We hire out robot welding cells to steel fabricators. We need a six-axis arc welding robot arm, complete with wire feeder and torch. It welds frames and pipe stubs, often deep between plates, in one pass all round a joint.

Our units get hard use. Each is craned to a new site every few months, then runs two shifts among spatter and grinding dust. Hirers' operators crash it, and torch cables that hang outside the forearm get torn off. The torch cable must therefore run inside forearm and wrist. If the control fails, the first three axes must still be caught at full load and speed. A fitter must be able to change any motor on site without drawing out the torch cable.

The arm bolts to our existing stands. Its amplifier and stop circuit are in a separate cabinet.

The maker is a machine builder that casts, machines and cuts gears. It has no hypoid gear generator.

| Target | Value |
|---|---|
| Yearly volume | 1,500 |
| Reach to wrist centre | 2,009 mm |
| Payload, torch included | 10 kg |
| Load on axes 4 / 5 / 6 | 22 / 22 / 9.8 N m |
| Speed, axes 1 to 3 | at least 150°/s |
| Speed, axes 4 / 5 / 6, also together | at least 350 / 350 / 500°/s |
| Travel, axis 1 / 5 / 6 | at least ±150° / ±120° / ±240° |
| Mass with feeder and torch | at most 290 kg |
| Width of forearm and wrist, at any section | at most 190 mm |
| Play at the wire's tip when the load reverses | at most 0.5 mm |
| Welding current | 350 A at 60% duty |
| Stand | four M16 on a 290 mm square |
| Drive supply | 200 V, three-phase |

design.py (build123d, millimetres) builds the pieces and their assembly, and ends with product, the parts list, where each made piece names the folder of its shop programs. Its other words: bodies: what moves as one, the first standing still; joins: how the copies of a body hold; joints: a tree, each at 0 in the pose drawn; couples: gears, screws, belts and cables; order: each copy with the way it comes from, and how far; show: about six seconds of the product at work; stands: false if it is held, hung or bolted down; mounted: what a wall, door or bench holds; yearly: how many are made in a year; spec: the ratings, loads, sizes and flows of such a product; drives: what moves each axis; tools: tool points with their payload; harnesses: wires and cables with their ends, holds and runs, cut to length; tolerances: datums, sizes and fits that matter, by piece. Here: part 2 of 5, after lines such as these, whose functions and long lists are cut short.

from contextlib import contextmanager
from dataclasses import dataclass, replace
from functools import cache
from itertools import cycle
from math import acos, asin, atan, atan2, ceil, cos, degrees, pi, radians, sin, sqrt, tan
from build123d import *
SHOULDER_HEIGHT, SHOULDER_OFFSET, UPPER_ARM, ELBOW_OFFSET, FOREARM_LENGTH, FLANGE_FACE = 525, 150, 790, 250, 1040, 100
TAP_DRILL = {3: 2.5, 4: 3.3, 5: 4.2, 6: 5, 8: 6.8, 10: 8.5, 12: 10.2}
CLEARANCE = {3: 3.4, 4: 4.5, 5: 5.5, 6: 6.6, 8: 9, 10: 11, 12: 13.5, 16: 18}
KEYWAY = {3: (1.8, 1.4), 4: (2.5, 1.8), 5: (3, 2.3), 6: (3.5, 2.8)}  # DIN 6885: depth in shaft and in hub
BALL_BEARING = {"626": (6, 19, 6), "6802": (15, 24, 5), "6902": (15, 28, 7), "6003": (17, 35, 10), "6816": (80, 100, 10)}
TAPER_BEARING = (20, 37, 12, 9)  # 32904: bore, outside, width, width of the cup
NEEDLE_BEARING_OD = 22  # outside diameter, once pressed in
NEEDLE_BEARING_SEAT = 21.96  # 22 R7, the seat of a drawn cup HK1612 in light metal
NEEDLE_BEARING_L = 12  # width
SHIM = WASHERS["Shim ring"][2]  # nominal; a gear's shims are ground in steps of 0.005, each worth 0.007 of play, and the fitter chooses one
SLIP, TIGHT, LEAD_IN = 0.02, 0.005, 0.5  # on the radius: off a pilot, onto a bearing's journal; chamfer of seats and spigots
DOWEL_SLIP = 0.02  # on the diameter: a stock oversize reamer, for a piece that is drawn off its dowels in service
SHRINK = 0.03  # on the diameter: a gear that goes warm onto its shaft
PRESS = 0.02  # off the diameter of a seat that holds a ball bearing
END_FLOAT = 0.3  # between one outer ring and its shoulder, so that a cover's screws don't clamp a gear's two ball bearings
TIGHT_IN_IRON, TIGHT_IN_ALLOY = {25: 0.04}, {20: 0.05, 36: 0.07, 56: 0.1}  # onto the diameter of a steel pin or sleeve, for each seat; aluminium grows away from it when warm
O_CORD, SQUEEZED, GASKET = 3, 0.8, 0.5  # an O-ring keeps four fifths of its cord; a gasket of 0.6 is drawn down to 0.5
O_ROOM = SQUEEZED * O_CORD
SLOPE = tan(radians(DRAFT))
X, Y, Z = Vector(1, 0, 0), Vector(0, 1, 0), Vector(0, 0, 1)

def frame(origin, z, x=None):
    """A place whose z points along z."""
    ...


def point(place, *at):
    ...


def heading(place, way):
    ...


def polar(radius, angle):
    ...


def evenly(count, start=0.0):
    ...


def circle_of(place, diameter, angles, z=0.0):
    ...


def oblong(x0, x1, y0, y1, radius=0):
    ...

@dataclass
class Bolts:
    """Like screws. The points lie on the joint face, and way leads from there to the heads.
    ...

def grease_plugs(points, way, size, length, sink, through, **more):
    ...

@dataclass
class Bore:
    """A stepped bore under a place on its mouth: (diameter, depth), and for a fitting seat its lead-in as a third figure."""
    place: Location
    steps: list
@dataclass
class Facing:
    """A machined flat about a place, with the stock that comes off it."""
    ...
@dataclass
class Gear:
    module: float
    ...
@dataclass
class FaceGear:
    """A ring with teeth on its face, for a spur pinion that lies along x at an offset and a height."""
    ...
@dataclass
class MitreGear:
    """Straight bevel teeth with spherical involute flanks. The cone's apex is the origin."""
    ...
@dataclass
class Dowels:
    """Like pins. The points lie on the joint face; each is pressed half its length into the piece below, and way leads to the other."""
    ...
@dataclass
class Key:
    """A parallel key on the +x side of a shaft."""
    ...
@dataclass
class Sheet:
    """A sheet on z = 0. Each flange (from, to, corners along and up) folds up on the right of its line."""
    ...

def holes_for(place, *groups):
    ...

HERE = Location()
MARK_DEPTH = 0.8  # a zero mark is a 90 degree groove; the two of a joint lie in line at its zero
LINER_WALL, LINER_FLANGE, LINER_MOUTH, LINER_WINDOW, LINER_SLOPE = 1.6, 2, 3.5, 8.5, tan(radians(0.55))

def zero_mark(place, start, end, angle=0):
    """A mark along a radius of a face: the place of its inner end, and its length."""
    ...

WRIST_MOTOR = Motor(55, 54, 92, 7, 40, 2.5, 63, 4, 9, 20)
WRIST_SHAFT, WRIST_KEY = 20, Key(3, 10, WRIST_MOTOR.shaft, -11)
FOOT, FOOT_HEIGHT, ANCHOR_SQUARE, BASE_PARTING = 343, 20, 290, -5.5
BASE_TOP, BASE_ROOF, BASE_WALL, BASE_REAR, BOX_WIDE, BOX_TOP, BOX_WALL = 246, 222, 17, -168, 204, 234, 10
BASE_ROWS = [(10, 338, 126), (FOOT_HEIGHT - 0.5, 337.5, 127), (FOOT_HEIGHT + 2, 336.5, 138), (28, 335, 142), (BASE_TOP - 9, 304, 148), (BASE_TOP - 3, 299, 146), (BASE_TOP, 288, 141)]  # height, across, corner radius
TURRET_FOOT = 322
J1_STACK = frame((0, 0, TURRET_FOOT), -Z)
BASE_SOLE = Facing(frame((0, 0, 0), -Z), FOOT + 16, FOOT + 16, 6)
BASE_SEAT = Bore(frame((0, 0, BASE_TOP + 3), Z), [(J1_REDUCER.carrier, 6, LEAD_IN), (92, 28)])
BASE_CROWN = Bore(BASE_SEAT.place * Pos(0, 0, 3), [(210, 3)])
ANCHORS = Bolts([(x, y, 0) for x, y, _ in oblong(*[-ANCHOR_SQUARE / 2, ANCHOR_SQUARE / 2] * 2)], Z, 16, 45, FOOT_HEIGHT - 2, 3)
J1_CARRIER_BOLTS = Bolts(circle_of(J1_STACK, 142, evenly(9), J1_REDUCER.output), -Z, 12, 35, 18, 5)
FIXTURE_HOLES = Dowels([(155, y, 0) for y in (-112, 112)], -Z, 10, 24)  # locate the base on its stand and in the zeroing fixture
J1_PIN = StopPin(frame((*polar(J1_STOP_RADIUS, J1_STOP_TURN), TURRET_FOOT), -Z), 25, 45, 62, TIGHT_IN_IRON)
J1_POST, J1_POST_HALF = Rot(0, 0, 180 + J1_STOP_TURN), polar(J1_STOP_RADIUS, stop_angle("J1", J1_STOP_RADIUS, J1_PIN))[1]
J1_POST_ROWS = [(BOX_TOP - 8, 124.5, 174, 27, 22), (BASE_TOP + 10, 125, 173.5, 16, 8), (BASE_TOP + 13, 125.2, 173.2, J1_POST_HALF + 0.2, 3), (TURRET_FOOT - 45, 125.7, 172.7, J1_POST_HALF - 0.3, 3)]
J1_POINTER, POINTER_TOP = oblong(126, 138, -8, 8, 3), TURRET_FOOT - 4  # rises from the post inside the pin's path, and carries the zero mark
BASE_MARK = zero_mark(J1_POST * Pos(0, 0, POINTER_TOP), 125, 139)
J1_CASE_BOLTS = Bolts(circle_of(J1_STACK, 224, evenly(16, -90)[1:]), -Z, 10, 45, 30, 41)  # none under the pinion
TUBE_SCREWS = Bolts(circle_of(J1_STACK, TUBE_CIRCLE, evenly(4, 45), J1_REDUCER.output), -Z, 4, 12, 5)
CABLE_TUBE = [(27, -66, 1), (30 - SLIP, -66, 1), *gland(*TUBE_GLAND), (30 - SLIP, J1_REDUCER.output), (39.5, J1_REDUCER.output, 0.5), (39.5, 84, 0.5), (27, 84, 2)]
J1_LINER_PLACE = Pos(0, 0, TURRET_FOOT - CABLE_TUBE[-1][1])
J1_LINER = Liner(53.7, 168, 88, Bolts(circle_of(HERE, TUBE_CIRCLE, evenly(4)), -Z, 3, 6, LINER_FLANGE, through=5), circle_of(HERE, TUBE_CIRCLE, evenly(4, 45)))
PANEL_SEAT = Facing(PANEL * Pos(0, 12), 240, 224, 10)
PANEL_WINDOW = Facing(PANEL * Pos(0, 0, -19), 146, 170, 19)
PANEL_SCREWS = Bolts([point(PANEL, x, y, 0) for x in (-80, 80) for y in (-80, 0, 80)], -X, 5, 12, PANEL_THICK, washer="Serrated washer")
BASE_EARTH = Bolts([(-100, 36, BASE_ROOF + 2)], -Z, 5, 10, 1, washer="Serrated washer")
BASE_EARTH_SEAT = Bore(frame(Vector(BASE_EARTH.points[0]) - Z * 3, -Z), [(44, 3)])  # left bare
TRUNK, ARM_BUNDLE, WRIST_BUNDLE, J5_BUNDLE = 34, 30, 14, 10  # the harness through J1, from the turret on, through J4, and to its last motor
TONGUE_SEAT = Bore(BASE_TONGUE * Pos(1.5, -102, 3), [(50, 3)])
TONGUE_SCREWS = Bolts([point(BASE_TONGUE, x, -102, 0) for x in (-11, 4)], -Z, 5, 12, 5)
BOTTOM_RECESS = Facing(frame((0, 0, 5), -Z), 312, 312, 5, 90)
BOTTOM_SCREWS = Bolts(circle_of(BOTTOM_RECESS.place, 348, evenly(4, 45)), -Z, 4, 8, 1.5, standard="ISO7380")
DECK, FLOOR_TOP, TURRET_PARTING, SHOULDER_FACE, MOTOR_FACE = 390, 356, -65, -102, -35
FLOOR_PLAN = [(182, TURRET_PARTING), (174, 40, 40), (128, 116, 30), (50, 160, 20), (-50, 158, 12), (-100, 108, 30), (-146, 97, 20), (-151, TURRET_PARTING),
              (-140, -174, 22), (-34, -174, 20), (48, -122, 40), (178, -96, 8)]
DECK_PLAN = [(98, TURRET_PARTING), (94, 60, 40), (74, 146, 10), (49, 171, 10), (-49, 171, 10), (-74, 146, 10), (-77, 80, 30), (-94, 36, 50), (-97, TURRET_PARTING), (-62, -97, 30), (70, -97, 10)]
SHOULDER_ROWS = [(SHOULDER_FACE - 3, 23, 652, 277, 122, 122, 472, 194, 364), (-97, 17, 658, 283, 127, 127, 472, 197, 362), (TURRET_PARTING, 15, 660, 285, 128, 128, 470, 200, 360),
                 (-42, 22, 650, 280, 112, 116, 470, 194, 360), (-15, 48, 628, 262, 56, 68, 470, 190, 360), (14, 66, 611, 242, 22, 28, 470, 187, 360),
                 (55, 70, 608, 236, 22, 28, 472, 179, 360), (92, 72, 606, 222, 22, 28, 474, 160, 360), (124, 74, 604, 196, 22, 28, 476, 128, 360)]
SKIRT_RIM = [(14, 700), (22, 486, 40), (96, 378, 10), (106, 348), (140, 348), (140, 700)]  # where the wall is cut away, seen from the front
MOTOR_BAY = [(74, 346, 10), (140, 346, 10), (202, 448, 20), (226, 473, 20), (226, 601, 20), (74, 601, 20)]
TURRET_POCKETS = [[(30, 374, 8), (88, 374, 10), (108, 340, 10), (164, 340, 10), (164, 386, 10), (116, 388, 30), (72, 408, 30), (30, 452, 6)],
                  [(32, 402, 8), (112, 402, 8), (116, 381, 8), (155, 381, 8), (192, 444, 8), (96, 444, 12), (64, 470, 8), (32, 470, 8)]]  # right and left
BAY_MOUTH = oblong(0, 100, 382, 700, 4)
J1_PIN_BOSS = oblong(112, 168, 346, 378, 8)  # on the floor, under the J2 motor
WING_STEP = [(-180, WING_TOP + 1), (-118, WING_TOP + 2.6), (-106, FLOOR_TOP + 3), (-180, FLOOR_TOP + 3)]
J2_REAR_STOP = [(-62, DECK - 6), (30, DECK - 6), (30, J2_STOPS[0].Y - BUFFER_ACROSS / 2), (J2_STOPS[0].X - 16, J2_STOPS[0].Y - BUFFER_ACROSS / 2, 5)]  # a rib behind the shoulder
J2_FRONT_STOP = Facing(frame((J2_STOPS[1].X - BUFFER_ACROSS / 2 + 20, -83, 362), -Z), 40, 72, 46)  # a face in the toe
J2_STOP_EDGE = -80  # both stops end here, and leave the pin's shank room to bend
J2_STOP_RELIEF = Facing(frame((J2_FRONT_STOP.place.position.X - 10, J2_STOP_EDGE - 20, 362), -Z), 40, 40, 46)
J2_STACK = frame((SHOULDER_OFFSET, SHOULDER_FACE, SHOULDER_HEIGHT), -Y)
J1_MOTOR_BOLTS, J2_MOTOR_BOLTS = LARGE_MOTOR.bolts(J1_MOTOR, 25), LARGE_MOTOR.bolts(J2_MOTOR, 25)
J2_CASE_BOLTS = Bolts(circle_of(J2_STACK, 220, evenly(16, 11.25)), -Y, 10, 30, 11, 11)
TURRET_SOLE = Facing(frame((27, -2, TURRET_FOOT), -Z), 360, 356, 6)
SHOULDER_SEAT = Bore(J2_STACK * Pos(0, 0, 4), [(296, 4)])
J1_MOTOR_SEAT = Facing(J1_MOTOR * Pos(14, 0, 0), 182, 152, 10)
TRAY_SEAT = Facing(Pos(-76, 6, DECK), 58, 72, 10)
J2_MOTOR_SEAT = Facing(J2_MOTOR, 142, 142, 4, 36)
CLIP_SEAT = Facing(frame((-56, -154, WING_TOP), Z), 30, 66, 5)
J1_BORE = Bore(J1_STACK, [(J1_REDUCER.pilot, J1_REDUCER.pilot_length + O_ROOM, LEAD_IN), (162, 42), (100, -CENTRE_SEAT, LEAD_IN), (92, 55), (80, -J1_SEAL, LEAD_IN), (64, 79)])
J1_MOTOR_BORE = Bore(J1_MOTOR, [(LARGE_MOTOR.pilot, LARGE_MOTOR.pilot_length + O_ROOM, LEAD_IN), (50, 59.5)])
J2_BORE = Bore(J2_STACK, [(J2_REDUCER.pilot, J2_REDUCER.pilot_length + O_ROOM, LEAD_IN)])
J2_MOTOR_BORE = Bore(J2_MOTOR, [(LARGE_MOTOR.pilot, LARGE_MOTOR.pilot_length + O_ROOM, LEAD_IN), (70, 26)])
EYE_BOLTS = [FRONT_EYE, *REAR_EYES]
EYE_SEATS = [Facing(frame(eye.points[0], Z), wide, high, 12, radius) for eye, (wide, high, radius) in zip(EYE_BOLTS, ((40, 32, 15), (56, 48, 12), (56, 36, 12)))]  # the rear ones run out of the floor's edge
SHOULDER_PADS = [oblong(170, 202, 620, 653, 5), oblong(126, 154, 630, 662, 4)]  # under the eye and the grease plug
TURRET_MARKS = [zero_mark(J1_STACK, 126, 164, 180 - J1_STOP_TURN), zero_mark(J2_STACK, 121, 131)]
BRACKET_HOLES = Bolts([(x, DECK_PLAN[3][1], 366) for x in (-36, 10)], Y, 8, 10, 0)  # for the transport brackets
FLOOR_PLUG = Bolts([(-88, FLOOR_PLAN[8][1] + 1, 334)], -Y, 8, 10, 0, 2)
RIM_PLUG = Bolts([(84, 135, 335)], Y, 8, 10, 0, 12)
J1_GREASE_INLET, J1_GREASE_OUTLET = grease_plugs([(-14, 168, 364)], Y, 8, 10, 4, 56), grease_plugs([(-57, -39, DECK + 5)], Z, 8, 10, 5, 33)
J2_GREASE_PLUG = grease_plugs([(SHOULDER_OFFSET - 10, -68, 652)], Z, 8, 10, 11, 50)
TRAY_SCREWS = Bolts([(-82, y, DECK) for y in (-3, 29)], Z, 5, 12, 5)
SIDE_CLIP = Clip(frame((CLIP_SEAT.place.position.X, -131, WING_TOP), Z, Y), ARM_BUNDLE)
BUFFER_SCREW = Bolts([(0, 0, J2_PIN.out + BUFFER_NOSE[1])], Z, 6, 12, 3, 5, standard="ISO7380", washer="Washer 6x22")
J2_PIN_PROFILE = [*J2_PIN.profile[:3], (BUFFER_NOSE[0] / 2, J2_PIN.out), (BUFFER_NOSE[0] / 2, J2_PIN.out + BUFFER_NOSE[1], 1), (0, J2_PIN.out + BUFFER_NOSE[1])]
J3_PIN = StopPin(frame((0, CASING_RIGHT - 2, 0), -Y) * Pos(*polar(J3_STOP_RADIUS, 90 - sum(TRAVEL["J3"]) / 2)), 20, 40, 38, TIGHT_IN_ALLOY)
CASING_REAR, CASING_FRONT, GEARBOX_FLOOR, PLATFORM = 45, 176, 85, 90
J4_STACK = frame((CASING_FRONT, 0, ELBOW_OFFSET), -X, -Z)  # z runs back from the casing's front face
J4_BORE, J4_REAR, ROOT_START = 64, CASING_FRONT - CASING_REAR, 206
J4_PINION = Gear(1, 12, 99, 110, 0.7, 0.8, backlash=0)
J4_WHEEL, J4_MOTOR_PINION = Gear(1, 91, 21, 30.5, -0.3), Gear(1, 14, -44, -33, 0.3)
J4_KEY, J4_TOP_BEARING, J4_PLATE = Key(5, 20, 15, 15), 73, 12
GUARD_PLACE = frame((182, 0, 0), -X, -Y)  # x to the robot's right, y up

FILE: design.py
GUARD_SCREWS = Bolts([(166, y, GEARBOX_FLOOR - J4_PLATE) for y in (46, 87)], -Z, 5, 8, 3)
GUARD = Sheet(3, [(-146, -73), (23, -73), (23, 26), (-30, 26, 4), (-30, 67), (-112, 67), (-112, 62, 1.8), (-116, 62, 1.8), (-116, 80, 2), (-146, 80)],
              [((-146, 80), (-146, -73), [(0, 0), (153, 0), (153, 119, 4), (14, 119, 4), (-6, 48, 10)]), ((23, -73), (23, 26), [(0, 0), (99, 0), (99, 81, 4), (24, 81, 4), (0, 48, 4)]),
               ((-30, 67), (-112, 67), [(0, 0), (82, 0), (82, 20, 3), (0, 20, 3)])], holes=holes_for(GUARD_PLACE, GUARD_SCREWS))

# wire feeder, on a bracket and an insulating plate
FEEDER_BRACKET_PLACE, FEEDER_PAD_PLACE, FEEDER = (frame((0, 0, PLATFORM + z), Z) for z in (0, 5, 10))
FEEDER_ENDS, FEEDER_AXIS = (-177, 32), ELBOW_OFFSET - PLATFORM - 10
BRACKET_BOLTS = Bolts([(x, -62, PLATFORM) for x in (-90, -53, -16)], Z, 8, 20, 5)
FEEDER_SCREWS = Bolts([(x, y, PLATFORM + 10) for x in (-150, -70) for y in (-18, 50)], -Z, 6, 25, 10, washer="Feeder bush")
FEEDER_HOLES = replace(FEEDER_SCREWS, size=8)  # each screw stands in an insulating bush
FEEDER_BRACKET = Sheet(5, [(-112, -78, 6), (16, -78, 6), (16, 64, 6), (-170, 64, 6), (-170, -44, 6)], holes=holes_for(FEEDER_BRACKET_PLACE, BRACKET_BOLTS) + holes_for(FEEDER_PAD_PLACE, FEEDER_HOLES))
FEEDER_PAD = Sheet(5, oblong(-168, -8, -42, 62, 5), holes=holes_for(FEEDER_PAD_PLACE, FEEDER_HOLES))
FEEDER_HOOD = [(66, 68), (137, 68), (137, 28), (139, 28), (139, 123, 4), (77, 170, 4), (66, 170)]
HOOD_WALL, FEEDER_WINDOW = 2, oblong(3, 164, -34, 34, 3)
HOOD_SCREWS = Bolts([(x, FEEDER_HOOD[3][0] - HOOD_WALL, z) for x, z in ((20, 96), (-4, 40), (-163, 80), (-151, 40))], Y, 4, 10, HOOD_WALL, standard="ISO7380")
FEEDER_PORTS = {"control": ((-126, 100, 30), 23), "gas": ((-166, 104, 30), 16), "weld": ((-60, 100, 30), 30), "sensor": ((-96, 118, 30), 12)}  # place, across
PORT_HIGH, FEEDER_PLUG = 10, (23, 28, 56)  # a straight M23 plug: thread, body, length
POWER_PIN = (16, 1.5, 18, 38)  # on both ends of the torch cable: thread, pitch, its length, the length of nut and crimp sleeve
FEEDER_OUTLET = frame((-2, 0, FEEDER_AXIS), X)

# ---------------------------------------------------------------- forearm
ROOT_END, FOREARM_MOUTH, BULKHEAD, FOREARM_END = 342, 810, 900, 915
BEAM_INNER, BEAM_OUTER, HALF_HEIGHT, ROOM_HEIGHT = -24, -100, 51, 44
ROOT_ROWS = [(ROOT_START - 3, 128), (ROOT_START + 12, 126), (ROOT_END - 24, 104), (ROOT_END + 3, 101)]  # x, across the flats
ROOT_PLACE = frame((ROOT_START, 0, 0), X)
FOREARM_STACK = Pos(0, 0, -ELBOW_OFFSET) * J4_STACK
ROOT_BOLTS = Bolts(circle_of(frame((ROOT_END, 0, 0), X), 79, evenly(10)), -X, 6, 35, 24, 112)  # their deep counterbores lie midway between the threads for the spindle's bolts
ROOT_REAR_BORE = Bore(frame((0, 0, 0), -Z), [(84, 5, LEAD_IN)])
ROOT_MARK = zero_mark(ROOT_REAR_BORE.place, 57, 66, -90)
ROOT_FRONT_BORE = Bore(Pos(0, 0, ROOT_END - ROOT_START), [(68, 6, LEAD_IN), (J4_BORE, 28)])
GUIDE_RING = [(29, -5.8, 2), (34 - SLIP, -5.8, 0.5), (34 - SLIP, 5.8, 0.5), (29, 5.8, 2)]  # centres the forearm on its root, and keeps the cables off both bores
# x, left and right side, half height, left and right chamfer
FOREARM_ROWS = [(ROOT_END - 5, 50, -50, 50, 29, 29), (419, 49, -62, HALF_HEIGHT, 28, 26), (513, 48, BEAM_OUTER - 4, HALF_HEIGHT, 27, 4), (FOREARM_END + 5, 45, BEAM_OUTER - 4, HALF_HEIGHT, 24, 4)]
FOREARM_ROOM = [(ROOT_END + 20, 42, -44, 43, 25, 25), (421, 42, -55, ROOM_HEIGHT, 24, 22), (517, 41, BEAM_OUTER + 4, ROOM_HEIGHT, 23, 4), (BULKHEAD, 39, BEAM_OUTER + 4, ROOM_HEIGHT, 21, 4)]
PARTITION_START, PARTITION, SIDE_WINDOW = 635, 7, 526
MOUTH_BAND = (734, 1.5)  # the conduit's hood stands proud from here to the mouth
SIDE_SEAT = Facing(frame((710, BEAM_OUTER, 0), -Y), 430, 110, 6)
FOREARM_FACES = [Facing(frame((ROOT_END, 0, 0), -X), 110, 110, 6), Facing(frame((FOREARM_END, -60, 0), X), 90, 110, 6)]
FOREARM_REAR_BORE = Bore(FOREARM_FACES[0].place, [(68, 6, LEAD_IN), (J4_BORE, 22)])
SIDE_COVER_PLACE = frame((0, BEAM_OUTER, 0), -Y)
SIDE_SCREWS = Bolts([(x, BEAM_OUTER, z) for x in (550, 660, 780, 888) for z in (-47.5, 47.5)], -Y, 4, 12, 4, 12)
BLANKING_SCREWS = Bolts([(740, 20, z) for _, _, z in SIDE_SCREWS.points[:2]], Y, 4, 8, 0, 12)  # in the holes for the user's equipment
SIDE_COVER_ROWS = [(-2, 512, FOREARM_END, 51.5), (7, 528, FOREARM_END - 0.5, 50.5), (19, 574, FOREARM_END - 6, 37), (21, 586, FOREARM_END - 12, 32)]  # height, rear, front, half width
SIDE_COVER_ROOM = [(-2, SIDE_WINDOW, BULKHEAD + 4, 43.5), (8, 554, BULKHEAD + 3, 42.5), (17, 584, BULKHEAD + 1, 31)]
HATCH_PLACE = frame((672, -44, -HALF_HEIGHT), -Z)
HATCH_WINDOW = Facing(HATCH_PLACE * Pos(0, 0, -8), 70, 30, 9)
HATCH_SCREWS = Bolts([point(HATCH_PLACE, x, y, 0) for x in (-46, 46) for y in (-32, 20)], -Z, 4, 8, 1.5, through=HALF_HEIGHT - ROOM_HEIGHT, standard="ISO7380")
CONDUIT = 40  # a soft spatter sleeve of silicone-coated glass braid; its saddle holds its rear end on the axis of J4
SADDLES = {WRIST_BUNDLE: Pos(428, -23, -ROOM_HEIGHT), J5_BUNDLE: Pos(573, -62, -ROOM_HEIGHT), CONDUIT: Pos(470, 0, -ROOM_HEIGHT)}
SADDLE_HIGH = {WRIST_BUNDLE: 17, J5_BUNDLE: 17, CONDUIT: ROOM_HEIGHT}
SADDLE_THREAD = Bolts([(0, 0, 0)], -Z, 4, 12, 0, through=8)
SADDLE_SCREWS = Bolts([place.position for place in SADDLES.values()], -Z, 4, 12, HALF_HEIGHT - ROOM_HEIGHT, standard="ISO7380")
HATCH = Sheet(1.5, oblong(-55, 55, -40, 28, 8), holes=holes_for(HATCH_PLACE, HATCH_SCREWS))
# The cable guard shields the conduit's outer side ahead of the mouth, and ends short of the wrist housing's swing
CABLE_GUARD_PLACE = frame((0, 47, 0), Y)
CABLE_GUARD_SEAT = Facing(CABLE_GUARD_PLACE * Pos(775, 0, 0), 96, 70, 5)
CABLE_GUARD_SCREWS = Bolts([(x, 47, z) for x in (756, 796) for z in (-11, 11)], Y, 5, 10, 3, through=9, standard="ISO7380")
CABLE_GUARD = Sheet(3, [(744, -20, 6), (808, -20, 20), (838, -46, 20), (960, -46, 12), (960, 46, 12), (838, 46, 20), (808, 20, 20), (744, 20, 6)], holes=holes_for(CABLE_GUARD_PLACE, CABLE_GUARD_SCREWS))

# ---------------------------------------------------------------- wrist
J5_STACK = frame((0, 0, 0), -Y, -X)  # z runs from the wrist centre out through the head
HEAD = Pos(FOREARM_LENGTH, 0, 0) * J5_STACK
HEAD_RADIUS, HEAD_INNER, HEAD_PARTING, HEAD_FACE, HEAD_OUTER, NECK = 58, 52, 76, 101, 109, FOREARM_LENGTH - FOREARM_END
J5_BEARING = (35, 95, 61, 76)
HOUSING_FACE, HOUSING_RADIUS, HOUSING_FLATS, BARREL_RADIUS, BARREL_FLATS, BARREL_FACE = 45, 57, 105, 54.5, 100, 56
WRIST_PINION = replace(J4_PINION, start=36.5, end=46.5)
WRIST_OFFSET = 15.5
J5_RING = FaceGear(WRIST_PINION, 75, WRIST_OFFSET, 88.5, 41, 47.5)
J6_RING = replace(J5_RING, height=-91)  # it faces the J5 ring
J6_RING_PLACE = Rot(180, 0, 0)
J5_LINE = frame((0, WRIST_OFFSET, J5_RING.height), X, -Z)  # the pinions' axes in the head; z runs back along the forearm
J6_LINE = frame((0, -WRIST_OFFSET, -J6_RING.height), X, -Z)
LINES = {"J5": J5_LINE, "J6": J6_LINE}
PINION_SEAL = (15, 24, 7)
PINION_BEARINGS = (60, NECK - 12)  # the needles take the tooth force; the ball bearing locates, between its shoulder and the seal
HEXAGON, HEXAGON_BLANK = 8, 5  # wheel and pinion end in a solid hexagon, milled from a stub of this radius
COUPLING, COUPLING_GAP = (24, 20), 1  # two halves clamp two such ends: across, long; between the halves, and between the ends
COUPLING_SCREWS = Bolts([(x, y, -COUPLING_GAP / 2) for x in (-5, 5) for y in (-7.5, 7.5)], Z, 3, 10, 4, 9, through=11)
SHAFT_POINT = (3.5, 5, 1.5)  # its lead-in: from radius, to radius, length
PINION_TAIL = (NECK - 0.3, NECK + 14, NECK + 26)  # from the seal's land to the hexagon, and to the end
WRIST_PINION_BLANK = [(0, WRIST_PINION.start), (WRIST_PINION.tip, WRIST_PINION.start, 0.5), (WRIST_PINION.tip, WRIST_PINION.end), (WRIST_PINION.root - 0.1, WRIST_PINION.end), (WRIST_PINION.root - 0.1, 55.5, -3),
                      (8 - TIGHT, PINION_BEARINGS[0]), (8 - TIGHT, 73), (8.8, 73, 0.5), (8.8, PINION_BEARINGS[1]), (7.5 + TIGHT, PINION_BEARINGS[1]),
                      (7.5 + TIGHT, PINION_TAIL[0], 0.5), (HEXAGON_BLANK, PINION_TAIL[0], 0.6), (HEXAGON_BLANK, PINION_TAIL[2], 1), (0, PINION_TAIL[2])]
NEEDLE_FLOOR = NECK - PINION_BEARINGS[0]  # the bore guides the cup down to its seat, and is tight only there
PINION_BORES = [Bore(line * Pos(0, 0, NECK), [(24, NECK - PINION_BEARINGS[1], LEAD_IN), (NEEDLE_BEARING_OD, NEEDLE_FLOOR - NEEDLE_BEARING_L, 0), (NEEDLE_BEARING_SEAT, NEEDLE_FLOOR, 0), (17, NECK - 36)])
                for line in LINES.values()]
BULKHEAD_BORES = [Bore(HEAD * bore.place * Rot(180, 0, 0), [(12, FOREARM_END - BULKHEAD + 1)]) for bore in PINION_BORES]
HEAD_SEAT = Bore(Pos(0, 0, HEAD_FACE + 10), [(2 * HEAD_RADIUS + 3, 10)])
NECK_SEAT = Facing(frame((NECK, 0, 66), X), 112, 94, 6)
NECK_BOLT_SEAT = Facing(frame((NECK - 24, 0, HEAD_INNER - 1), -Z), 22, 130, 30)
NECK_POCKETS = [Facing(Pos(NECK - 35, side * 46, 85), 44, 30, HEAD_OUTER + 2 - 85, 4) for side in (1, -1)]
HEAD_BORE = Bore(Pos(0, 0, HEAD_FACE), [(97, HEAD_FACE - J5_BEARING[3], LEAD_IN), (J5_BEARING[1], HEAD_FACE - J5_BEARING[2]), (72, HEAD_FACE - HEAD_INNER + 1, LEAD_IN)])
HEAD_BOLTS = Bolts([(NECK, y, z) for y in (-40, 40) for z in (39, 92)], -X, 6, 25, 13, through=FOREARM_END - BULKHEAD)
HEAD_DOWELS = Dowels([(NECK, y, 64) for y in (-36, 36)], -X, 6, 16)
HEAD_COVER_SCREWS = Bolts(circle_of(HERE, 106, evenly(10), HEAD_FACE), Z, 3, 10, 4, 4)
HEAD_PLUGS = grease_plugs(circle_of(HERE, 60, (100, 290), HEAD_OUTER), Z, 5, 6, 0, 5, standard="ISO7380")
HEAD_COVER = [(0, HEAD_OUTER - 5), (48.5, HEAD_OUTER - 5), (48.5, HEAD_FACE + GASKET), (HEAD_RADIUS - 0.5, HEAD_FACE + GASKET), (HEAD_RADIUS - 0.5, HEAD_OUTER - 3.5), (52, HEAD_OUTER), (0, HEAD_OUTER)]
J5_OUTER_BOLTS = Bolts(circle_of(HERE, 83, evenly(8), J5_BEARING[2]), Z, 4, 18, 10.5, 4.5, through=J5_BEARING[2] - HEAD_INNER)
J5_BOSS = 85.5
J5_INNER_BOLTS = Bolts(circle_of(HERE, 45, evenly(8), J5_BEARING[2]), Z, 4, 30, J5_BOSS - J5_BEARING[2])
HOUSING_SCREWS = Bolts(circle_of(HERE, 97, (-112.5, -67.5, -22.5, 22.5, 67.5, 112.5), HOUSING_FACE), -Z, 4, 16, 10.5, 10, through=6)
J5_MARKS = [zero_mark(frame((0, 0, HEAD_INNER), -Z), 48, 59, -90), zero_mark(Pos(0, 0, HEAD_INNER - 1), 46, 54, 90)]  # on the head and on the hub
# The cross shaft runs in two taper roller bearings, back to back: one cup lies in the hub, the other in the J5 ring gear
CUP, CUP_SEATS = TAPER_BEARING[1] / 2, (58, 78.5)
CONE_BACKS = (CUP_SEATS[0] - TAPER_BEARING[2], CUP_SEATS[1] + TAPER_BEARING[2])
J5_HUB = [(CUP, HOUSING_FACE, 0.5), (38, HOUSING_FACE), (38, 41.5), (41 - SLIP, 41.5, 0.5), (41 - SLIP, HOUSING_FACE), (HOUSING_FLATS / 2, HOUSING_FACE), (HOUSING_FLATS / 2, HEAD_INNER - 1, 0.5), (27.5, HEAD_INNER - 1),
          (27.5, J5_BEARING[2], 0.8), (17.5 - SLIP, J5_BEARING[2]), (17.5 - SLIP, CUP_SEATS[1] - 0.3, 0.3), (14.5, CUP_SEATS[1] - 0.3, 0.5), (14.5, CUP_SEATS[0]), (CUP, CUP_SEATS[0])]
J5_SHIM = (J5_BEARING[0] + 0.4, 56, J5_BEARING[3])
J5_RING_SEAT = J5_BEARING[3] + SHIM
J5_RING_BLANK = [(17.5, J5_RING_SEAT, 0.3), (J5_RING.outer, J5_RING_SEAT, 0.3), (J5_RING.outer, J5_RING.top), (31, J5_RING.top), (28, J5_BOSS), (CUP, J5_BOSS, 0.3), (CUP, CUP_SEATS[1]), (17.5, CUP_SEATS[1])]
RING_GROOVE = (6, 2.3)  # inside the teeth, for the pinion's nose: wide, deep
J6_RING_BLANK = [(10, -100.6, 0.3), (33, -100.6), (36, -103.3), (J6_RING.outer, -103.3, 0.5), (J6_RING.outer, J6_RING.top), (10, J6_RING.top, 0.5)]
CROSS_FLANGE = (24.5, CONE_BACKS[1] + 0.6, -J6_RING.top - SHIM)  # radius, from, to
J6_SHIM = (20.4, 2 * CROSS_FLANGE[0], CROSS_FLANGE[2])
J6_RING_BOLTS = Bolts(circle_of(HERE, 40, evenly(8), CROSS_FLANGE[2]), Z, 5, 10, 4.5, through=5, standard="ISO7380")
MITRE, MITRE_FRONT, MITRE_KEY = MitreGear(2, 38, 8.5), 34, Key(5, 10, 17, 40.5)
MITRE_RIM = [MITRE.corner(MITRE.toe, -1.7), MITRE.corner(MITRE.toe, 1), MITRE.corner(MITRE.heel, 1), MITRE.corner(MITRE.heel, -3)]
MITRE_SEAT = (MITRE_KEY.shaft + SHRINK) / 2
CROSS_SHAFT = [(0, MITRE_FRONT + SHIM), (MITRE_SEAT, MITRE_FRONT + SHIM, 0.5), (MITRE_SEAT, CONE_BACKS[0] - 0.3), (10 - TIGHT, CONE_BACKS[0] - 0.3, 0.2), (10 - TIGHT, CUP_SEATS[1] - 2), (10 + TIGHT, CUP_SEATS[1] - 1),
               (10 + TIGHT, CONE_BACKS[1]), (13, CONE_BACKS[1]), (13, CROSS_FLANGE[1]), (CROSS_FLANGE[0], CROSS_FLANGE[1], 0.3), (CROSS_FLANGE[0], CROSS_FLANGE[2], 0.3),
               (9.99, CROSS_FLANGE[2]), (9.99, 100.5, 0.5), (0, 100.5)]
CROSS_SCREW = Bolts([(0, 0, MITRE_FRONT + SHIM)], -Z, 6, 12, SHIM, standard="ISO7380", washer="Washer 6x22")  # the shim under its washer sets the bearings' preload
MITRE_PINION_BLANK = [(MITRE_KEY.shaft / 2, MITRE_FRONT, 0.3), (MITRE_RIM[0][0], MITRE_FRONT), *MITRE_RIM[1:], (13, MITRE_RIM[3][1]), (13, CONE_BACKS[0] - SHIM), (MITRE_KEY.shaft / 2, CONE_BACKS[0] - SHIM, 0.5)]
HOUSING_DOME = [(0, 21.5), (40, 25.5), (46, 28), (HOUSING_RADIUS, 35), (HOUSING_RADIUS, HOUSING_FACE + 4), (0, HOUSING_FACE + 4)]
HOUSING_BARREL = [(0, 19.5), (45, 24), (BARREL_RADIUS, 29), (BARREL_RADIUS, BARREL_FACE + 4), (0, BARREL_FACE + 4)]
J6_STACK = frame((0, 0, 0), X, Z)
BARREL = J5_STACK.inverse() * J6_STACK  # the J6 stack within the wrist housing
HOUSING_SEATS = [Facing(Pos(-4, 0, HOUSING_FACE), 130, 120, 7), Facing(BARREL * Pos(0, 0, BARREL_FACE), 110, 110, 6)]
WRIST_CORD = 1
WRIST_GLAND = (85, SQUEEZED * WRIST_CORD)
INNER_SEAL, SLEEVE_SEAT, SLEEVE_ENDS = (50, 58, 4), 56, (25.5, 38.5)  # the seal turns with the mitre ring gear, on a sleeve that stands in the housing
CONDUIT_WAY = Facing(BARREL * frame((0, 0, SLEEVE_ENDS[0]), -Z), 84, 42, 7, 20)  # opens the housing's mouth to both sides that J5 bends the conduit to
HOUSING_BORES = [Bore(Pos(0, 0, HOUSING_FACE), [WRIST_GLAND, (82, 15.5, 0.3), (14, 17.5)]),
                 Bore(HOUSING_SEATS[1].place, [WRIST_GLAND, (82, 6.5, 0.3), (80.5, 26), (SLEEVE_SEAT, BARREL_FACE - SLEEVE_ENDS[0], LEAD_IN), (46.5, 37)])]
HOUSING_PLUG = grease_plugs([(-44, 0, 1 - BARREL_FLATS / 2)], -Z, 5, 6, 3, 9.5, standard="ISO7380")
PASSAGE = 21.5  # radius of the conduit's way through the wrist
J6_BEARING = (60, 76, 59, 67)
BELL_MOUTH = [(PASSAGE + 0.3, SLEEVE_ENDS[1], 0.3), (PASSAGE + 1.7, 33), (SLEEVE_SEAT / 2 - 1, SLEEVE_ENDS[0])]  # the conduit begins to bend deep in the passage
SLEEVE_SHANK = (SLEEVE_SEAT + TIGHT_IN_ALLOY[SLEEVE_SEAT]) / 2
SEAL_SLEEVE = [(SLEEVE_SHANK, SLEEVE_ENDS[0], 0.2), (SLEEVE_SHANK, 32, 0.3), (INNER_SEAL[0] / 2, 32), (INNER_SEAL[0] / 2, SLEEVE_ENDS[1], 0.8), *BELL_MOUTH]
WEAR_SEAT = (23.5, 68, 96)  # in the hollow flange: radius, from, to
# The flange turns round the conduit's end on this ring. It is shut in by the torch insulator, and is changed from the front
WEAR_RING = [(PASSAGE - 0.5, WEAR_SEAT[1], 0.8), (WEAR_SEAT[0] - 0.15, WEAR_SEAT[1], 0.3), (WEAR_SEAT[0] - 0.15, WEAR_SEAT[2] + 0.7), (PASSAGE - 0.5, WEAR_SEAT[2] + 0.7)]
SEAL_FLOOR, FLANGE_REAR = 39, 50
MITRE_RING_BLANK = [(INNER_SEAL[1] / 2, MITRE_FRONT, 0.3), (MITRE_RIM[0][0], MITRE_FRONT), *MITRE_RIM[1:], (33, 43), (33, J6_BEARING[2] - SHIM), (30, J6_BEARING[2] - SHIM, 0.5),
                    (30, FLANGE_REAR - 0.3), (PASSAGE, FLANGE_REAR - 0.3), (PASSAGE, SEAL_FLOOR, 0.5), (INNER_SEAL[1] / 2, SEAL_FLOOR)]  # clear of the flange's end, so that the screws clamp the bearing
MITRE_SHIM = (J6_BEARING[0] + 0.4, 66, J6_BEARING[2] - SHIM)
CLAMP_THREAD = (78, 1, 51.5, 56.5)  # the clamp ring screws into the bearing housing, against the outer ring: size, pitch, from, to
J6_CLAMP_RING = [(34, CLAMP_THREAD[2]), (CLAMP_THREAD[0] / 2, CLAMP_THREAD[2], 0.6), (CLAMP_THREAD[0] / 2, CLAMP_THREAD[3], 0.6), (37.7, CLAMP_THREAD[3]), (37.7, J6_BEARING[2]), (35.5, J6_BEARING[2]), (34, J6_BEARING[2] - 1.5)]
SPANNER_HOLES = (circle_of(HERE, 72.4, evenly(4), CLAMP_THREAD[2]), 2.5, 3)  # points, diameter, depth
J6_HOUSING = [(CLAMP_THREAD[0] / 2, 50), (41 - SLIP, 50, 0.5), (41 - SLIP, BARREL_FACE), (50, BARREL_FACE, 0.5), (50, 67, 1), (45, 67), (45, 92, 1), (37.5, 92, 0.5), (37.5, 83), (35.5, 83),
              (35.5, J6_BEARING[3]), (38, J6_BEARING[3]), (38, J6_BEARING[2], 0.5), (CLAMP_THREAD[0] / 2, J6_BEARING[2])]
J6_HOUSING_SCREWS = Bolts(circle_of(HERE, 91, evenly(6), BARREL_FACE), Z, 4, 16, 8, 28)
HOLLOW_FLANGE = [(PASSAGE, FLANGE_REAR, 0.5), (30 - SLIP, FLANGE_REAR, 0.5), (30 - SLIP, J6_BEARING[3]), (32.5, J6_BEARING[3], 0.8), (32.5, 93), (39, 93), (39, FLANGE_FACE, 0.5), (25, FLANGE_FACE, 0.5),
                 (25, WEAR_SEAT[2]), (WEAR_SEAT[0], WEAR_SEAT[2], 0.5), WEAR_SEAT[:2], (PASSAGE, WEAR_SEAT[1])]
J6_MARKS = [zero_mark(Pos(0, 0, 92), 39, 46, 90), zero_mark(Pos(0, 0, FLANGE_FACE), 36, 40, 90)]  # on the bearing housing and on the flange
MITRE_SCREWS = Bolts(circle_of(HERE, 51.2, evenly(8), FLANGE_REAR), -Z, 3, 12, 7, FLANGE_REAR - 7 - SEAL_FLOOR)
TOOL_SCREWS = Bolts(circle_of(HERE, 68, evenly(8, 22.5), FLANGE_FACE), Z, 4, 16, 8.5, 33.5, through=7, washer="Insulating bush")  # tool face: pilot 50 H7, 8 x M4 on 68, dowel 4 H7

BUSH_HOLES = replace(TOOL_SCREWS, size=5)  # the bushes, the disc and a ceramic dowel keep welding current out of the wrist's bearings
TOOL_DOWEL, MOUNT_DOWEL_DEPTH = (34, 0, FLANGE_FACE - 5), 4.2  # it slides in, and is shut in between two blind holes
INSULATOR = [(PASSAGE, 97), (25 - 2 * SLIP, 97, 0.5), (25 - 2 * SLIP, FLANGE_FACE), (40, FLANGE_FACE), (40, 103), (25 - 2 * SLIP, 103), (25 - 2 * SLIP, 106, 0.5), (PASSAGE, 106)]
MOUNT_END = 142
TORCH_MOUNT = [(25, 103, 0.5), (40, 103), (40, 108, 0.5), (37.5, 108), (37.5, MOUNT_END, 0.5), (25, MOUNT_END, 0.5)]
TORCH_DOWEL = Dowels([(-31, 0, MOUNT_END)], Z, 4, 10)  # clocks the bent neck
TORCH_SLOT = Facing(Pos(TORCH_DOWEL.points[0]), TORCH_DOWEL.across + 1.5, TORCH_DOWEL.across + DOWEL_SLIP, TORCH_DOWEL.depth + 1, 1.9)  # radial, so that the dowel doesn't fight the pilot
TORCH_SET_SCREWS = [frame((*polar(36, angle), 132), Vector(*polar(1, angle)), Z) for angle in (0, 135, 225)]
TORCH_REAR, NECK_START, NECK_BEND, NECK_RADIUS, NECK_ANGLE, NOZZLE_START, NOZZLE_END, STICK_OUT = 122, 322, 345, 100, 37, 12, 88, 12
NOZZLE = Pos(NECK_RADIUS, 0, NECK_BEND) * Rot(0, NECK_ANGLE, 0) * Pos(-NECK_RADIUS, 0, 0)

# The wrist drives: origin on the wheel's axis in the motor's face, x toward the conduit, z back along the forearm
WRIST_WHEEL, WRIST_MOTOR_PINION = Gear(0.6, 71, -41, -31, -0.5, backlash=0.015), Gear(0.6, 13, -43.5, -30.5, 0.5, 0.9, backlash=0.015)
DRIVE_SPAN = WRIST_WHEEL.radius + WRIST_MOTOR_PINION.radius
DRIVE_MOTOR = Pos(DRIVE_SPAN, 0, 0)
DRIVE_FACES = {"J5": 215, "J6": 400}
DRIVES = {axis: HEAD * line * Pos(0, 0, DRIVE_FACES[axis]) for axis, line in LINES.items()}
CASE_STEP, CASE_END, LID_END, CASE_LOBE, WHEEL_ROOM, WHEEL_BEARINGS = -22, -44, -52, 24.5, 44.8, (-30, -47)
STUB_END = LID_END - 11
J6_SHAFT = (PINION_TAIL[2] + COUPLING_GAP, DRIVE_FACES["J6"] + STUB_END - COUPLING_GAP)  # from, to; J5's wheel is coupled straight to its pinion
CASE_BACK, CASE_FOOT = DRIVE_SPAN - WRIST_MOTOR.flats / 2, DRIVE_SPAN + WRIST_MOTOR.flats / 2
CASE_SQUARE = oblong(CASE_BACK, CASE_FOOT, -WRIST_MOTOR.flats / 2, WRIST_MOTOR.flats / 2, 6)
CASE_PLAN = [(-CASE_LOBE, -25.8, 24), (6, -25.8, 10), (14, -27.5, 6), *CASE_SQUARE[1:3], (14, 27.5, 6), (6, 25.8, 10), (-CASE_LOBE, 25.8, 24)]
CASE_SHOULDER = Facing(Pos(CASE_BACK - 18, 0, CASE_STEP), 36, 80, -CASE_STEP)
CASE_BORES = [Bore(DRIVE_MOTOR, [(WRIST_MOTOR.pilot, WRIST_MOTOR.pilot_length + O_ROOM, LEAD_IN), (20, -CASE_END)]), Bore(frame((0, 0, CASE_END), -Z), [(WHEEL_ROOM, 14, LEAD_IN), (24, 19, LEAD_IN), (20, 19.5)])]
LID_BORES = [Bore(Pos(0, 0, CASE_END + 2), [(24, 5 + END_FLOAT, LEAD_IN), (20, 5.5 + END_FLOAT), (13, 10)]), Bore(DRIVE_MOTOR * Pos(0, 0, CASE_END + 2), [(24, 2), (BALL_BEARING["626"][1] - PRESS, 8.2, LEAD_IN), (14, 8.6)])]
LID_DOWEL = Dowels([(46, 0, CASE_END)], -Z, 4, 10)
DRIVE_MOTOR_BOLTS = WRIST_MOTOR.bolts(DRIVE_MOTOR, 16)
DRIVE_BOLTS = Bolts([(CASE_FOOT, y, -16) for y in (-15, 15)], -X, 5, 65, WRIST_MOTOR.flats, through=16)
DRIVE_DOWELS = Dowels([(CASE_FOOT, y, -28) for y in (-15, 15)], -X, 4, 10)
CASE_DOWEL_HOLES = replace(DRIVE_DOWELS, across=DRIVE_DOWELS.across + DOWEL_SLIP)
CASE_PLUG = grease_plugs([(CASE_BACK, 0, -12)], -X, 5, 6, 0, 19, standard="ISO7380")
LID_SCREWS = Bolts([(x, y, CASE_END) for x in (21, 46) for y in (-21, 21)], -Z, 3, 12, 4.8, 3.2)
WRIST_WHEEL_BLANK = [(0, STUB_END), (HEXAGON_BLANK, STUB_END, 1), (HEXAGON_BLANK, WHEEL_BEARINGS[1], 0.6),
                     (7.5 + TIGHT, WHEEL_BEARINGS[1], 0.5), (7.5 + TIGHT, WHEEL_BEARINGS[1] + 5), (8.8, WHEEL_BEARINGS[1] + 5), (8.8, WRIST_WHEEL.start),
                     (WRIST_WHEEL.tip, WRIST_WHEEL.start, 0.3), (WRIST_WHEEL.tip, WRIST_WHEEL.end, 0.3), (8.8, WRIST_WHEEL.end), (8.8, WHEEL_BEARINGS[0]), (7.5 + TIGHT, WHEEL_BEARINGS[0]),
                     (7.5 + TIGHT, WHEEL_BEARINGS[0] + 5, 0.5), (0, WHEEL_BEARINGS[0] + 5)]
PINION_BORE, PINION_MOUTH = (WRIST_MOTOR.shaft - SHRINK / 3) / 2, -4  # at 170 C, under its tempering heat, the bore slides over the shaft
KEYWAY_RELIEF = frame((8.5, 0, 2 - WRIST_SHAFT), X)  # a cross hole of 4, in which the keyway ends
HOB_RELIEF = {J4_MOTOR_PINION.module: 0, WRIST_MOTOR_PINION.module: 1.5}  # a chamfer on the pinion's hub, over which the hob runs out


def outboard(gear):
    """The place of the bearing that carries a motor pinion's free end. It stays in its seat when the motor is drawn."""
    return gear.start - 0.7 - BALL_BEARING["626"][2]


def motor_pinion_blank(gear):
    neck, journal, land = gear.root - 0.1, BALL_BEARING["626"][0] / 2 - TIGHT, min(gear.tip - 0.5, 5)
    return [(0, outboard(gear)), (journal, outboard(gear), LEAD_IN), (journal, gear.start - 0.5), (land, gear.start - 0.5), (gear.tip, gear.start), (gear.tip, gear.end), (neck, gear.end), (neck, -22.5, -1.5),
            (8.5, -22.5, HOB_RELIEF[gear.module]), (8.5, PINION_MOUTH, 0.5), (PINION_BORE, PINION_MOUTH, 0.5), (PINION_BORE, 0.4 - WRIST_SHAFT), (PINION_BORE - 0.4, -WRIST_SHAFT), (0, -WRIST_SHAFT)]


# ---------------------------------------------------------------- sketches and features
def rounded(corners):
    """For each corner (x, y, radius): where its arc starts, its middle, and where it ends."""
    flat, arcs = [Vector(corner[0], corner[1]) for corner in corners], []
    for k, corner in enumerate(corners):
        here, radius = flat[k], corner[2] if len(corner) > 2 else 0
        back, ahead = (flat[k - 1] - here).normalized(), (flat[(k + 1) % len(flat)] - here).normalized()
        if radius:
            half = radians(back.get_angle(ahead)) / 2
            arcs.append((here + back * (radius / tan(half)), here + (back + ahead).normalized() * (radius / sin(half) - radius), here + ahead * (radius / tan(half))))
        else:
            arcs.append((here, None, here))
    return arcs


def outline(corners, place=HERE):
    """A face from corners with their radii."""
    arcs, edges = rounded(corners), []
    for (start, middle, end), following in zip(arcs, arcs[1:] + arcs[:1]):
        if middle is not None:
            edges.append(Edge.make_three_point_arc(start, middle, end))
        edges.append(Edge.make_line(end, following[0]))
    return place * Face(Wire(edges))


def disc(diameter, place):
    return place * Face(Wire.make_circle(diameter / 2))


def at_x(x):
    return Plane.YZ.offset(x).location


def at_y(y):
    return Plane.XZ.offset(-y).location


def at_z(z):
    return Pos(0, 0, z)


def chamfered(profile):
    """A half section (radius, z, chamfer) as the corners of an outline. A negative chamfer is a fillet's radius."""
    flat, points = [Vector(corner[0], corner[1]) for corner in profile], []
    for k, (_, _, *size) in enumerate(profile):
        if size and size[0] > 0:
            points += [(flat[k] + (other - flat[k]).normalized() * size[0], []) for other in (flat[k - 1], flat[(k + 1) % len(flat)])]
        else:
            points.append((flat[k], [-value for value in size]))
    return [(p.X, p.Y, *radius) for k, (p, radius) in enumerate(points) if (p - points[k - 1][0]).length > 1e-6]


def spun(profile):
    return Solid.revolve(outline(chamfered(profile), at_y(0)), 360, Axis.Z)


def turned(profile, place=HERE, mode=Mode.ADD):
    revolve(outline(chamfered(profile), place * at_y(0)), Axis(place.position, heading(place, Z)), mode=mode)


def sleeve(bore, outside, start, end, place=HERE, mode=Mode.ADD):
    turned([(bore / 2, start), (outside / 2, start), (outside / 2, end), (bore / 2, end)], place, mode)


def prism(corners, place, height, mode=Mode.ADD):
    extrude(outline(corners, place), height, dir=heading(place, Z), mode=mode)


def inset(corners, by):
    """The same outline, smaller all round."""
    flat, moved = [Vector(corner[0], corner[1]) for corner in corners], []
    for k, corner in enumerate(corners):
        came, goes = (flat[k] - flat[k - 1]).normalized(), (flat[(k + 1) % len(flat)] - flat[k]).normalized()
        here = flat[k] + Z.cross(came + goes) * (by / (1 + came.dot(goes)))
        radius = corner[2] if len(corner) > 2 else 0
        moved.append((here.X, here.Y, radius and max(radius - by * (1 if came.cross(goes).Z > 0 else -1), 1)))
    return moved


def cast_block(corners, place, below, above, edge=3.0, mode=Mode.ADD, wider=0):
    """A block drafted both ways from its place, with eased edges."""
    levels = [(0, 0)]
    for side, high in ((-1, below), (1, above)):
        if high:
            levels += [(side * (high - edge), (high - edge) * SLOPE), (side * (high - 0.3 * edge), high * SLOPE + 0.3 * edge), (side * high, high * SLOPE + edge)]
    loft([outline(inset(corners, by - wider), place * at_z(z)) for z, by in sorted(levels)], ruled=True, mode=mode)


def cast_boss(place, across, high, foot=4):
    """A drafted round boss whose top lies at place."""
    low = across / 2 + high * SLOPE
    turned([(0, -high - 2), (low + foot + 2, -high - 2), (low + 0.3 * foot, 0.3 * foot - high), (low, foot - high), (across / 2, 0), (0, 0)], place)


def bore_profile(bore):
    profile, level = [(0, 0)], 0
    for diameter, depth, *lead_in in bore.steps:
        mouth = [(diameter / 2 + lead_in[0], level), (diameter / 2, level - lead_in[0])] if lead_in else [(diameter / 2, level)]
        profile, level = profile + mouth + [(diameter / 2, -depth)], -depth
    return profile + [(0, level)]


def bored(*bores):
    for bore in bores:
        turned(bore_profile(bore), bore.place, Mode.SUBTRACT)


def faced(*facings):
    for flat in facings:
        prism(oblong(-flat.wide / 2, flat.wide / 2, -flat.high / 2, flat.high / 2, flat.radius), flat.place, flat.stock, Mode.SUBTRACT)


def drilled(profile, points, way):
    tool = spun(profile)
    add([frame(at, way) * tool for at in points], mode=Mode.SUBTRACT)


def tapped(*groups):
    for bolts in groups:
        major, core = bolts.size / 2, TAP_DRILL[bolts.size] / 2
        rest = [(core, -bolts.thread), (core, -bolts.depth), (0, -bolts.depth - 0.6 * core)] if bolts.depth > bolts.thread else [(0, -bolts.thread)]
        drilled([(0, 0), (major, 0), (major, -bolts.thread), *rest], bolts.points, bolts.way)


def cleared(*groups):
    for bolts in groups:
        hole, seat = CLEARANCE[bolts.size] / 2, bolts.seat / 2
        shank = [(hole, 0), (hole, bolts.grip)] if bolts.grip else []
        head = [(seat, bolts.grip), (seat, bolts.grip + bolts.sink)] if bolts.sink else []
        drilled([(0, 0), *shank, *head, (0, bolts.grip + bolts.sink)], bolts.points, bolts.way)


def ported(*groups):
    cleared(*groups)
    tapped(*groups)


def dowelled(points, way, diameter, depth):
    drilled([(0, 0), (diameter / 2, 0), (diameter / 2, -depth), (diameter / 2 - 0.1, -depth), (diameter / 2 - 0.1, -depth - 1), (0, -depth - 1 - 0.3 * (diameter - 0.2))], points, way)


def pinned(dowels, side=1):
    """The reamed holes in the piece that holds the pins, or with side -1 in its mate."""
    dowelled(dowels.points, dowels.way * side, dowels.across, dowels.depth)


def scribed(*marks):
    for place, length in marks:
        prism([(0, -MARK_DEPTH), (2, 2 - MARK_DEPTH), (-2, 2 - MARK_DEPTH)], place * at_x(0), length, Mode.SUBTRACT)


def tooth_space(gear):
    """One involute tooth space, on the x axis."""
    low, top = max(gear.base, gear.root + 0.15 * gear.module), gear.tip + 0.03 * gear.module

    def flank(radius, side):
        return Vector(*polar(radius, side * degrees(pi / gear.teeth - gear.half_tooth(radius))))

    rim = [[flank(low, -1), flank(gear.root, -1), flank(gear.root, 1), flank(low, 1)], [flank(top, 1), Vector(top + gear.module, 0), flank(top, -1)]]
    edges = [Edge.make_line(a, b) for run in rim for a, b in zip(run, run[1:])]
    for side in (1, -1):
        curve = [flank(low + (top - low) * share, side) for share in (0, 0.12, 0.35, 0.65, 1)]
        edges += [Edge.make_three_point_arc(*arc) for arc in ([curve[::2]] if gear.teeth > 20 else [curve[:3], curve[2:]])]
    return Face(Wire(edges))


def hobbed(gear, run_in=0):
    """Cuts the teeth; one of them stands on the x axis."""
    space = Solid.extrude(at_z(gear.start - run_in) * tooth_space(gear), Z * (gear.end - gear.start + run_in))
    add([Rot(0, 0, angle) * space for angle in evenly(gear.teeth, 180 / gear.teeth)], mode=Mode.SUBTRACT)


def face_teeth(ring):
    def section(x):
        right, left = ([ring.on_flank(x, side, share) for share in (0, 0.5, 1)] for side in (-1, 1))
        return Wire([*[Edge.make_three_point_arc(*arc) for arc in (right, (right[2], ring.on_root(x), left[2]), left[::-1])], Edge.make_line(left[0], right[0])])

    space = Solid.make_loft([section(x) for x in ring.stations(5)])
    add([Rot(0, 0, angle) * space for angle in evenly(ring.teeth)], mode=Mode.SUBTRACT)


def ring_groove(ring):
    sleeve(2 * (ring.inner - RING_GROOVE[0]), 2 * ring.inner, ring.top - RING_GROOVE[1], ring.top, mode=Mode.SUBTRACT)


def mitre_teeth(gear):
    def section(distance):
        right, left = ([gear.flank(distance, height, side) for height in (-1.25, 0, 1.1)] for side in (-1, 1))
        return Wire([Edge.make_three_point_arc(*right), Edge.make_line(right[2], left[2]), Edge.make_three_point_arc(*left[::-1]), Edge.make_line(left[0], right[0])])

    space = Solid.make_loft([section(gear.toe - 0.2), section(gear.heel + 0.2)], ruled=True)
    add([Rot(0, 0, angle) * space for angle in evenly(gear.teeth)], mode=Mode.SUBTRACT)


def key_seat(key):
    with BuildSketch(key.place) as slot:
        SlotOverall(key.length, key.wide)
    extrude(slot.sketch, key.wide, dir=X, mode=Mode.SUBTRACT)


def keyway(key, start, end):
    prism(oblong(0, key.shaft / 2 + KEYWAY[key.wide][1], -key.wide / 2, key.wide / 2), at_z(start), end - start, Mode.SUBTRACT)


def hexagon(across):
    return [polar(across / sqrt(3), angle) for angle in evenly(6)]


def hexagon_end(start, end):
    """Mills a stub's six flats."""
    extrude(disc(2 * HEXAGON_BLANK + 1, at_z(start)) - outline(hexagon(HEXAGON), at_z(start)), end - start, dir=Z, mode=Mode.SUBTRACT)


def flange_place(sheet, start, end):
    """The outer face of a folded flange: x along its line, y up from the end of the bend."""
    along = (Vector(end) - Vector(start)).normalized()
    return frame(Vector(start) + (along.cross(Z) + Z) * 2 * sheet.thick, along.cross(Z), along)


def leaf_holes(sheet, place, low):
    """The holes that lie in the leaf between low and one thickness above."""
    local = [(point(place.inverse(), at), diameter) for at, diameter in sheet.holes]
    return [(at.X, at.Y, diameter) for at, diameter in local if low - 0.01 < at.Z < low + sheet.thick + 0.01]


def folded(sheet):
    """Sheet, bends (inner radius one thickness), flanges, windows and holes."""
    thick, leaves = sheet.thick, [(HERE, 0)]
    prism(sheet.corners, HERE, thick)
    for start, end, corners in sheet.flanges:
        a, b, place = Vector(start), Vector(end), flange_place(sheet, start, end)
        revolve(Face(Wire.make_polygon([a, b, b + Z * thick, a + Z * thick])), Axis(a + Z * 2 * thick, a - b), 90)
        prism(corners, place, -thick)
        leaves.append((place, -thick))
    for corners in sheet.windows:
        prism(corners, HERE, thick, Mode.SUBTRACT)
    for place, low in leaves:
        for x, y, diameter in leaf_holes(sheet, place, low):
            sleeve(0, diameter, low, low + thick, place * Pos(x, y), Mode.SUBTRACT)


# ---------------------------------------------------------------- base and turret
def square(across, radius):
    return oblong(-across / 2, across / 2, -across / 2, across / 2, radius)


@cache
def base_skin():
    with BuildPart() as skin:
        loft([outline(square(across, radius), at_z(z)) for z, across, radius in BASE_ROWS], ruled=True)
        cast_block(square(FOOT, 24), at_z(BASE_PARTING), 0, FOOT_HEIGHT - BASE_PARTING)
        cast_block(oblong(BASE_REAR - 8, -40, -BOX_WIDE / 2 - 3, BOX_WIDE / 2 + 3, 12), at_z(BASE_PARTING), 0, BOX_TOP - BASE_PARTING, 8)
        cast_boss(at_z(BASE_TOP + 6), 198, 6, 2)
        loft([outline(oblong(start, end, -half, half, radius), J1_POST * at_z(z)) for z, start, end, half, radius in J1_POST_ROWS], ruled=True)
        cast_block(J1_POINTER, J1_POST * at_z(J1_POST_ROWS[-1][0]), 0, POINTER_TOP - J1_POST_ROWS[-1][0], 0.6)
    return skin.part


@cache
def base_room():
    (low, wide, corner), (high, narrow, top_corner) = BASE_ROWS[3:5]
    with BuildPart() as room:
        rows = [(-30, 0, corner), (BASE_ROOF - 10, 0, top_corner - 4), (BASE_ROOF, 10, top_corner - 14)]
        loft([outline(square(wide + (narrow - wide) * (z - low) / (high - low) - 2 * BASE_WALL - 2 * ease, radius - BASE_WALL), at_z(z)) for z, ease, radius in rows], ruled=True)
        cast_block(oblong(BASE_REAR + BOX_WALL, -60, BOX_WALL - BOX_WIDE / 2, BOX_WIDE / 2 - BOX_WALL, 14), at_z(-30), 0, BASE_ROOF + 24, 5)
    return room.part


def make_base():
    with BuildPart() as base:
        add(base_skin())
        add(base_room(), mode=Mode.SUBTRACT)
        faced(BASE_SOLE, BOTTOM_RECESS, PANEL_SEAT, PANEL_WINDOW)
        bored(BASE_CROWN, BASE_SEAT, BASE_EARTH_SEAT, TONGUE_SEAT)
        cleared(ANCHORS, J1_CARRIER_BOLTS)
        tapped(PANEL_SCREWS, BASE_EARTH, TONGUE_SCREWS, BOTTOM_SCREWS)
        pinned(FIXTURE_HOLES)
        scribed(BASE_MARK)
    return base.part


@cache
def turret_skin():
    sole = TURRET_FOOT - 5.7

    def drafted(top):
        return [(-180, sole + 2.2), (TURRET_PARTING, sole), (128, sole + 3.7), (180, FLOOR_TOP - 6), (180, top - 245 * SLOPE), (TURRET_PARTING, top), (-180, top - 115 * SLOPE)]

    with BuildPart() as floor:
        prism(FLOOR_PLAN, at_z(sole - 1), 60)
        prism(drafted(FLOOR_TOP + 3), at_x(-200), 500, Mode.INTERSECT)
        prism(WING_STEP, at_x(-200), 500, Mode.SUBTRACT)
    with BuildPart() as deck:
        prism(DECK_PLAN, at_z(sole - 1), 100)
        prism(drafted(DECK + 9), at_x(-200), 500, Mode.INTERSECT)
    with BuildPart() as skin:
        rows = [outline([(rear, sole - 1), (toe, sole - 1), (toe, toe_high, 20), (front, knee, 60), (front, top, front_round), (rear, top, rear_round)], at_y(y))
                for y, rear, top, front, rear_round, front_round, knee, toe, toe_high in SHOULDER_ROWS]
        loft(rows[:3], ruled=True)
        loft(rows[2:6])
        loft(rows[5:])
        prism(drafted(700), at_x(-200), 500, Mode.INTERSECT)
        prism(SKIRT_RIM, at_x(0), 300, Mode.SUBTRACT)
        cast_block(MOTOR_BAY, at_y(125), 0, 122 - MOTOR_FACE, 2, Mode.SUBTRACT, 4)
        cast_block(BAY_MOUTH, at_y(125), 0, 142, 2, Mode.SUBTRACT)
        add([floor.part, deck.part])
        cast_block(J2_REAR_STOP, at_y(TURRET_PARTING), 6, TURRET_PARTING - J2_STOP_EDGE, 2)
        cast_block(J1_PIN_BOSS, at_y(MOTOR_FACE - 1), 114, 0)
        for pad in SHOULDER_PADS:
            cast_block(pad, at_y(TURRET_PARTING), 12, 26)
        cast_block(TURRET_POCKETS[0], at_y(-140), 72, 0, 4, Mode.SUBTRACT)
        cast_block(TURRET_POCKETS[1], at_y(-10), 0, 44, 4, Mode.SUBTRACT)
    return skin.part


def turret_rooms():
    """The cored grease rooms of J1 and J2."""
    return [J1_STACK * spun([(0, -37), (74, -37), (76, 20), (0, 20)]), J2_STACK * spun([(0, -46), (74, -46), (83, -37), (81, 30), (0, 30)])]


def make_turret():
    with BuildPart() as turret:
        add(turret_skin())
        add(turret_rooms(), mode=Mode.SUBTRACT)
        faced(TURRET_SOLE, J1_MOTOR_SEAT, TRAY_SEAT, J2_MOTOR_SEAT, CLIP_SEAT, J2_FRONT_STOP, J2_STOP_RELIEF, *EYE_SEATS)
        bored(SHOULDER_SEAT, J1_BORE, J1_MOTOR_BORE, J2_BORE, J2_MOTOR_BORE, J1_PIN.seat)
        tapped(J1_CASE_BOLTS, J2_CASE_BOLTS, J1_MOTOR_BOLTS, J2_MOTOR_BOLTS, TRAY_SCREWS, SIDE_CLIP.bolts, BRACKET_HOLES, *EYE_BOLTS)
        ported(J1_GREASE_INLET, J1_GREASE_OUTLET, J2_GREASE_PLUG, FLOOR_PLUG, RIM_PLUG)
        scribed(*TURRET_MARKS)
    return turret.part


def make_cable_tube():
    with BuildPart() as tube:
        turned(CABLE_TUBE)
        cleared(TUBE_SCREWS.within(J1_STACK))
        tapped(J1_LINER.screws.moved(J1_LINER_PLACE).within(J1_STACK))
    return tube.part


def stop_pin(profile, thread):
    with BuildPart() as pin:
        turned(profile)
        tapped(thread)
    return pin.part


def make_j1_stop_pin():
    return stop_pin(J1_PIN.profile, J1_PIN.puller)


def make_j2_stop_pin():
    return stop_pin(J2_PIN_PROFILE, BUFFER_SCREW)


def make_j3_stop_pin():
    return stop_pin(J3_PIN.profile, J3_PIN.puller)


def liner_end(liner):
    """The outer radius of the narrow end."""
    return liner.across / 2 - liner.length * LINER_SLOPE


def cable_liner(liner):
    root, end, rim = liner.across / 2, liner_end(liner), liner.flange / 2
    with BuildPart() as tube:
        turned([(root - LINER_WALL, -LINER_FLANGE, -LINER_MOUTH), (rim, -LINER_FLANGE), (rim - 0.1, 0), (root, 0, -1), (end, liner.length), (end - LINER_WALL, liner.length, -1)])
        cleared(liner.screws)
        for at in liner.windows:
            sleeve(0, LINER_WINDOW, -LINER_FLANGE, 0, Pos(at), Mode.SUBTRACT)
    return tube.part


def make_j1_liner():
    return cable_liner(J1_LINER)
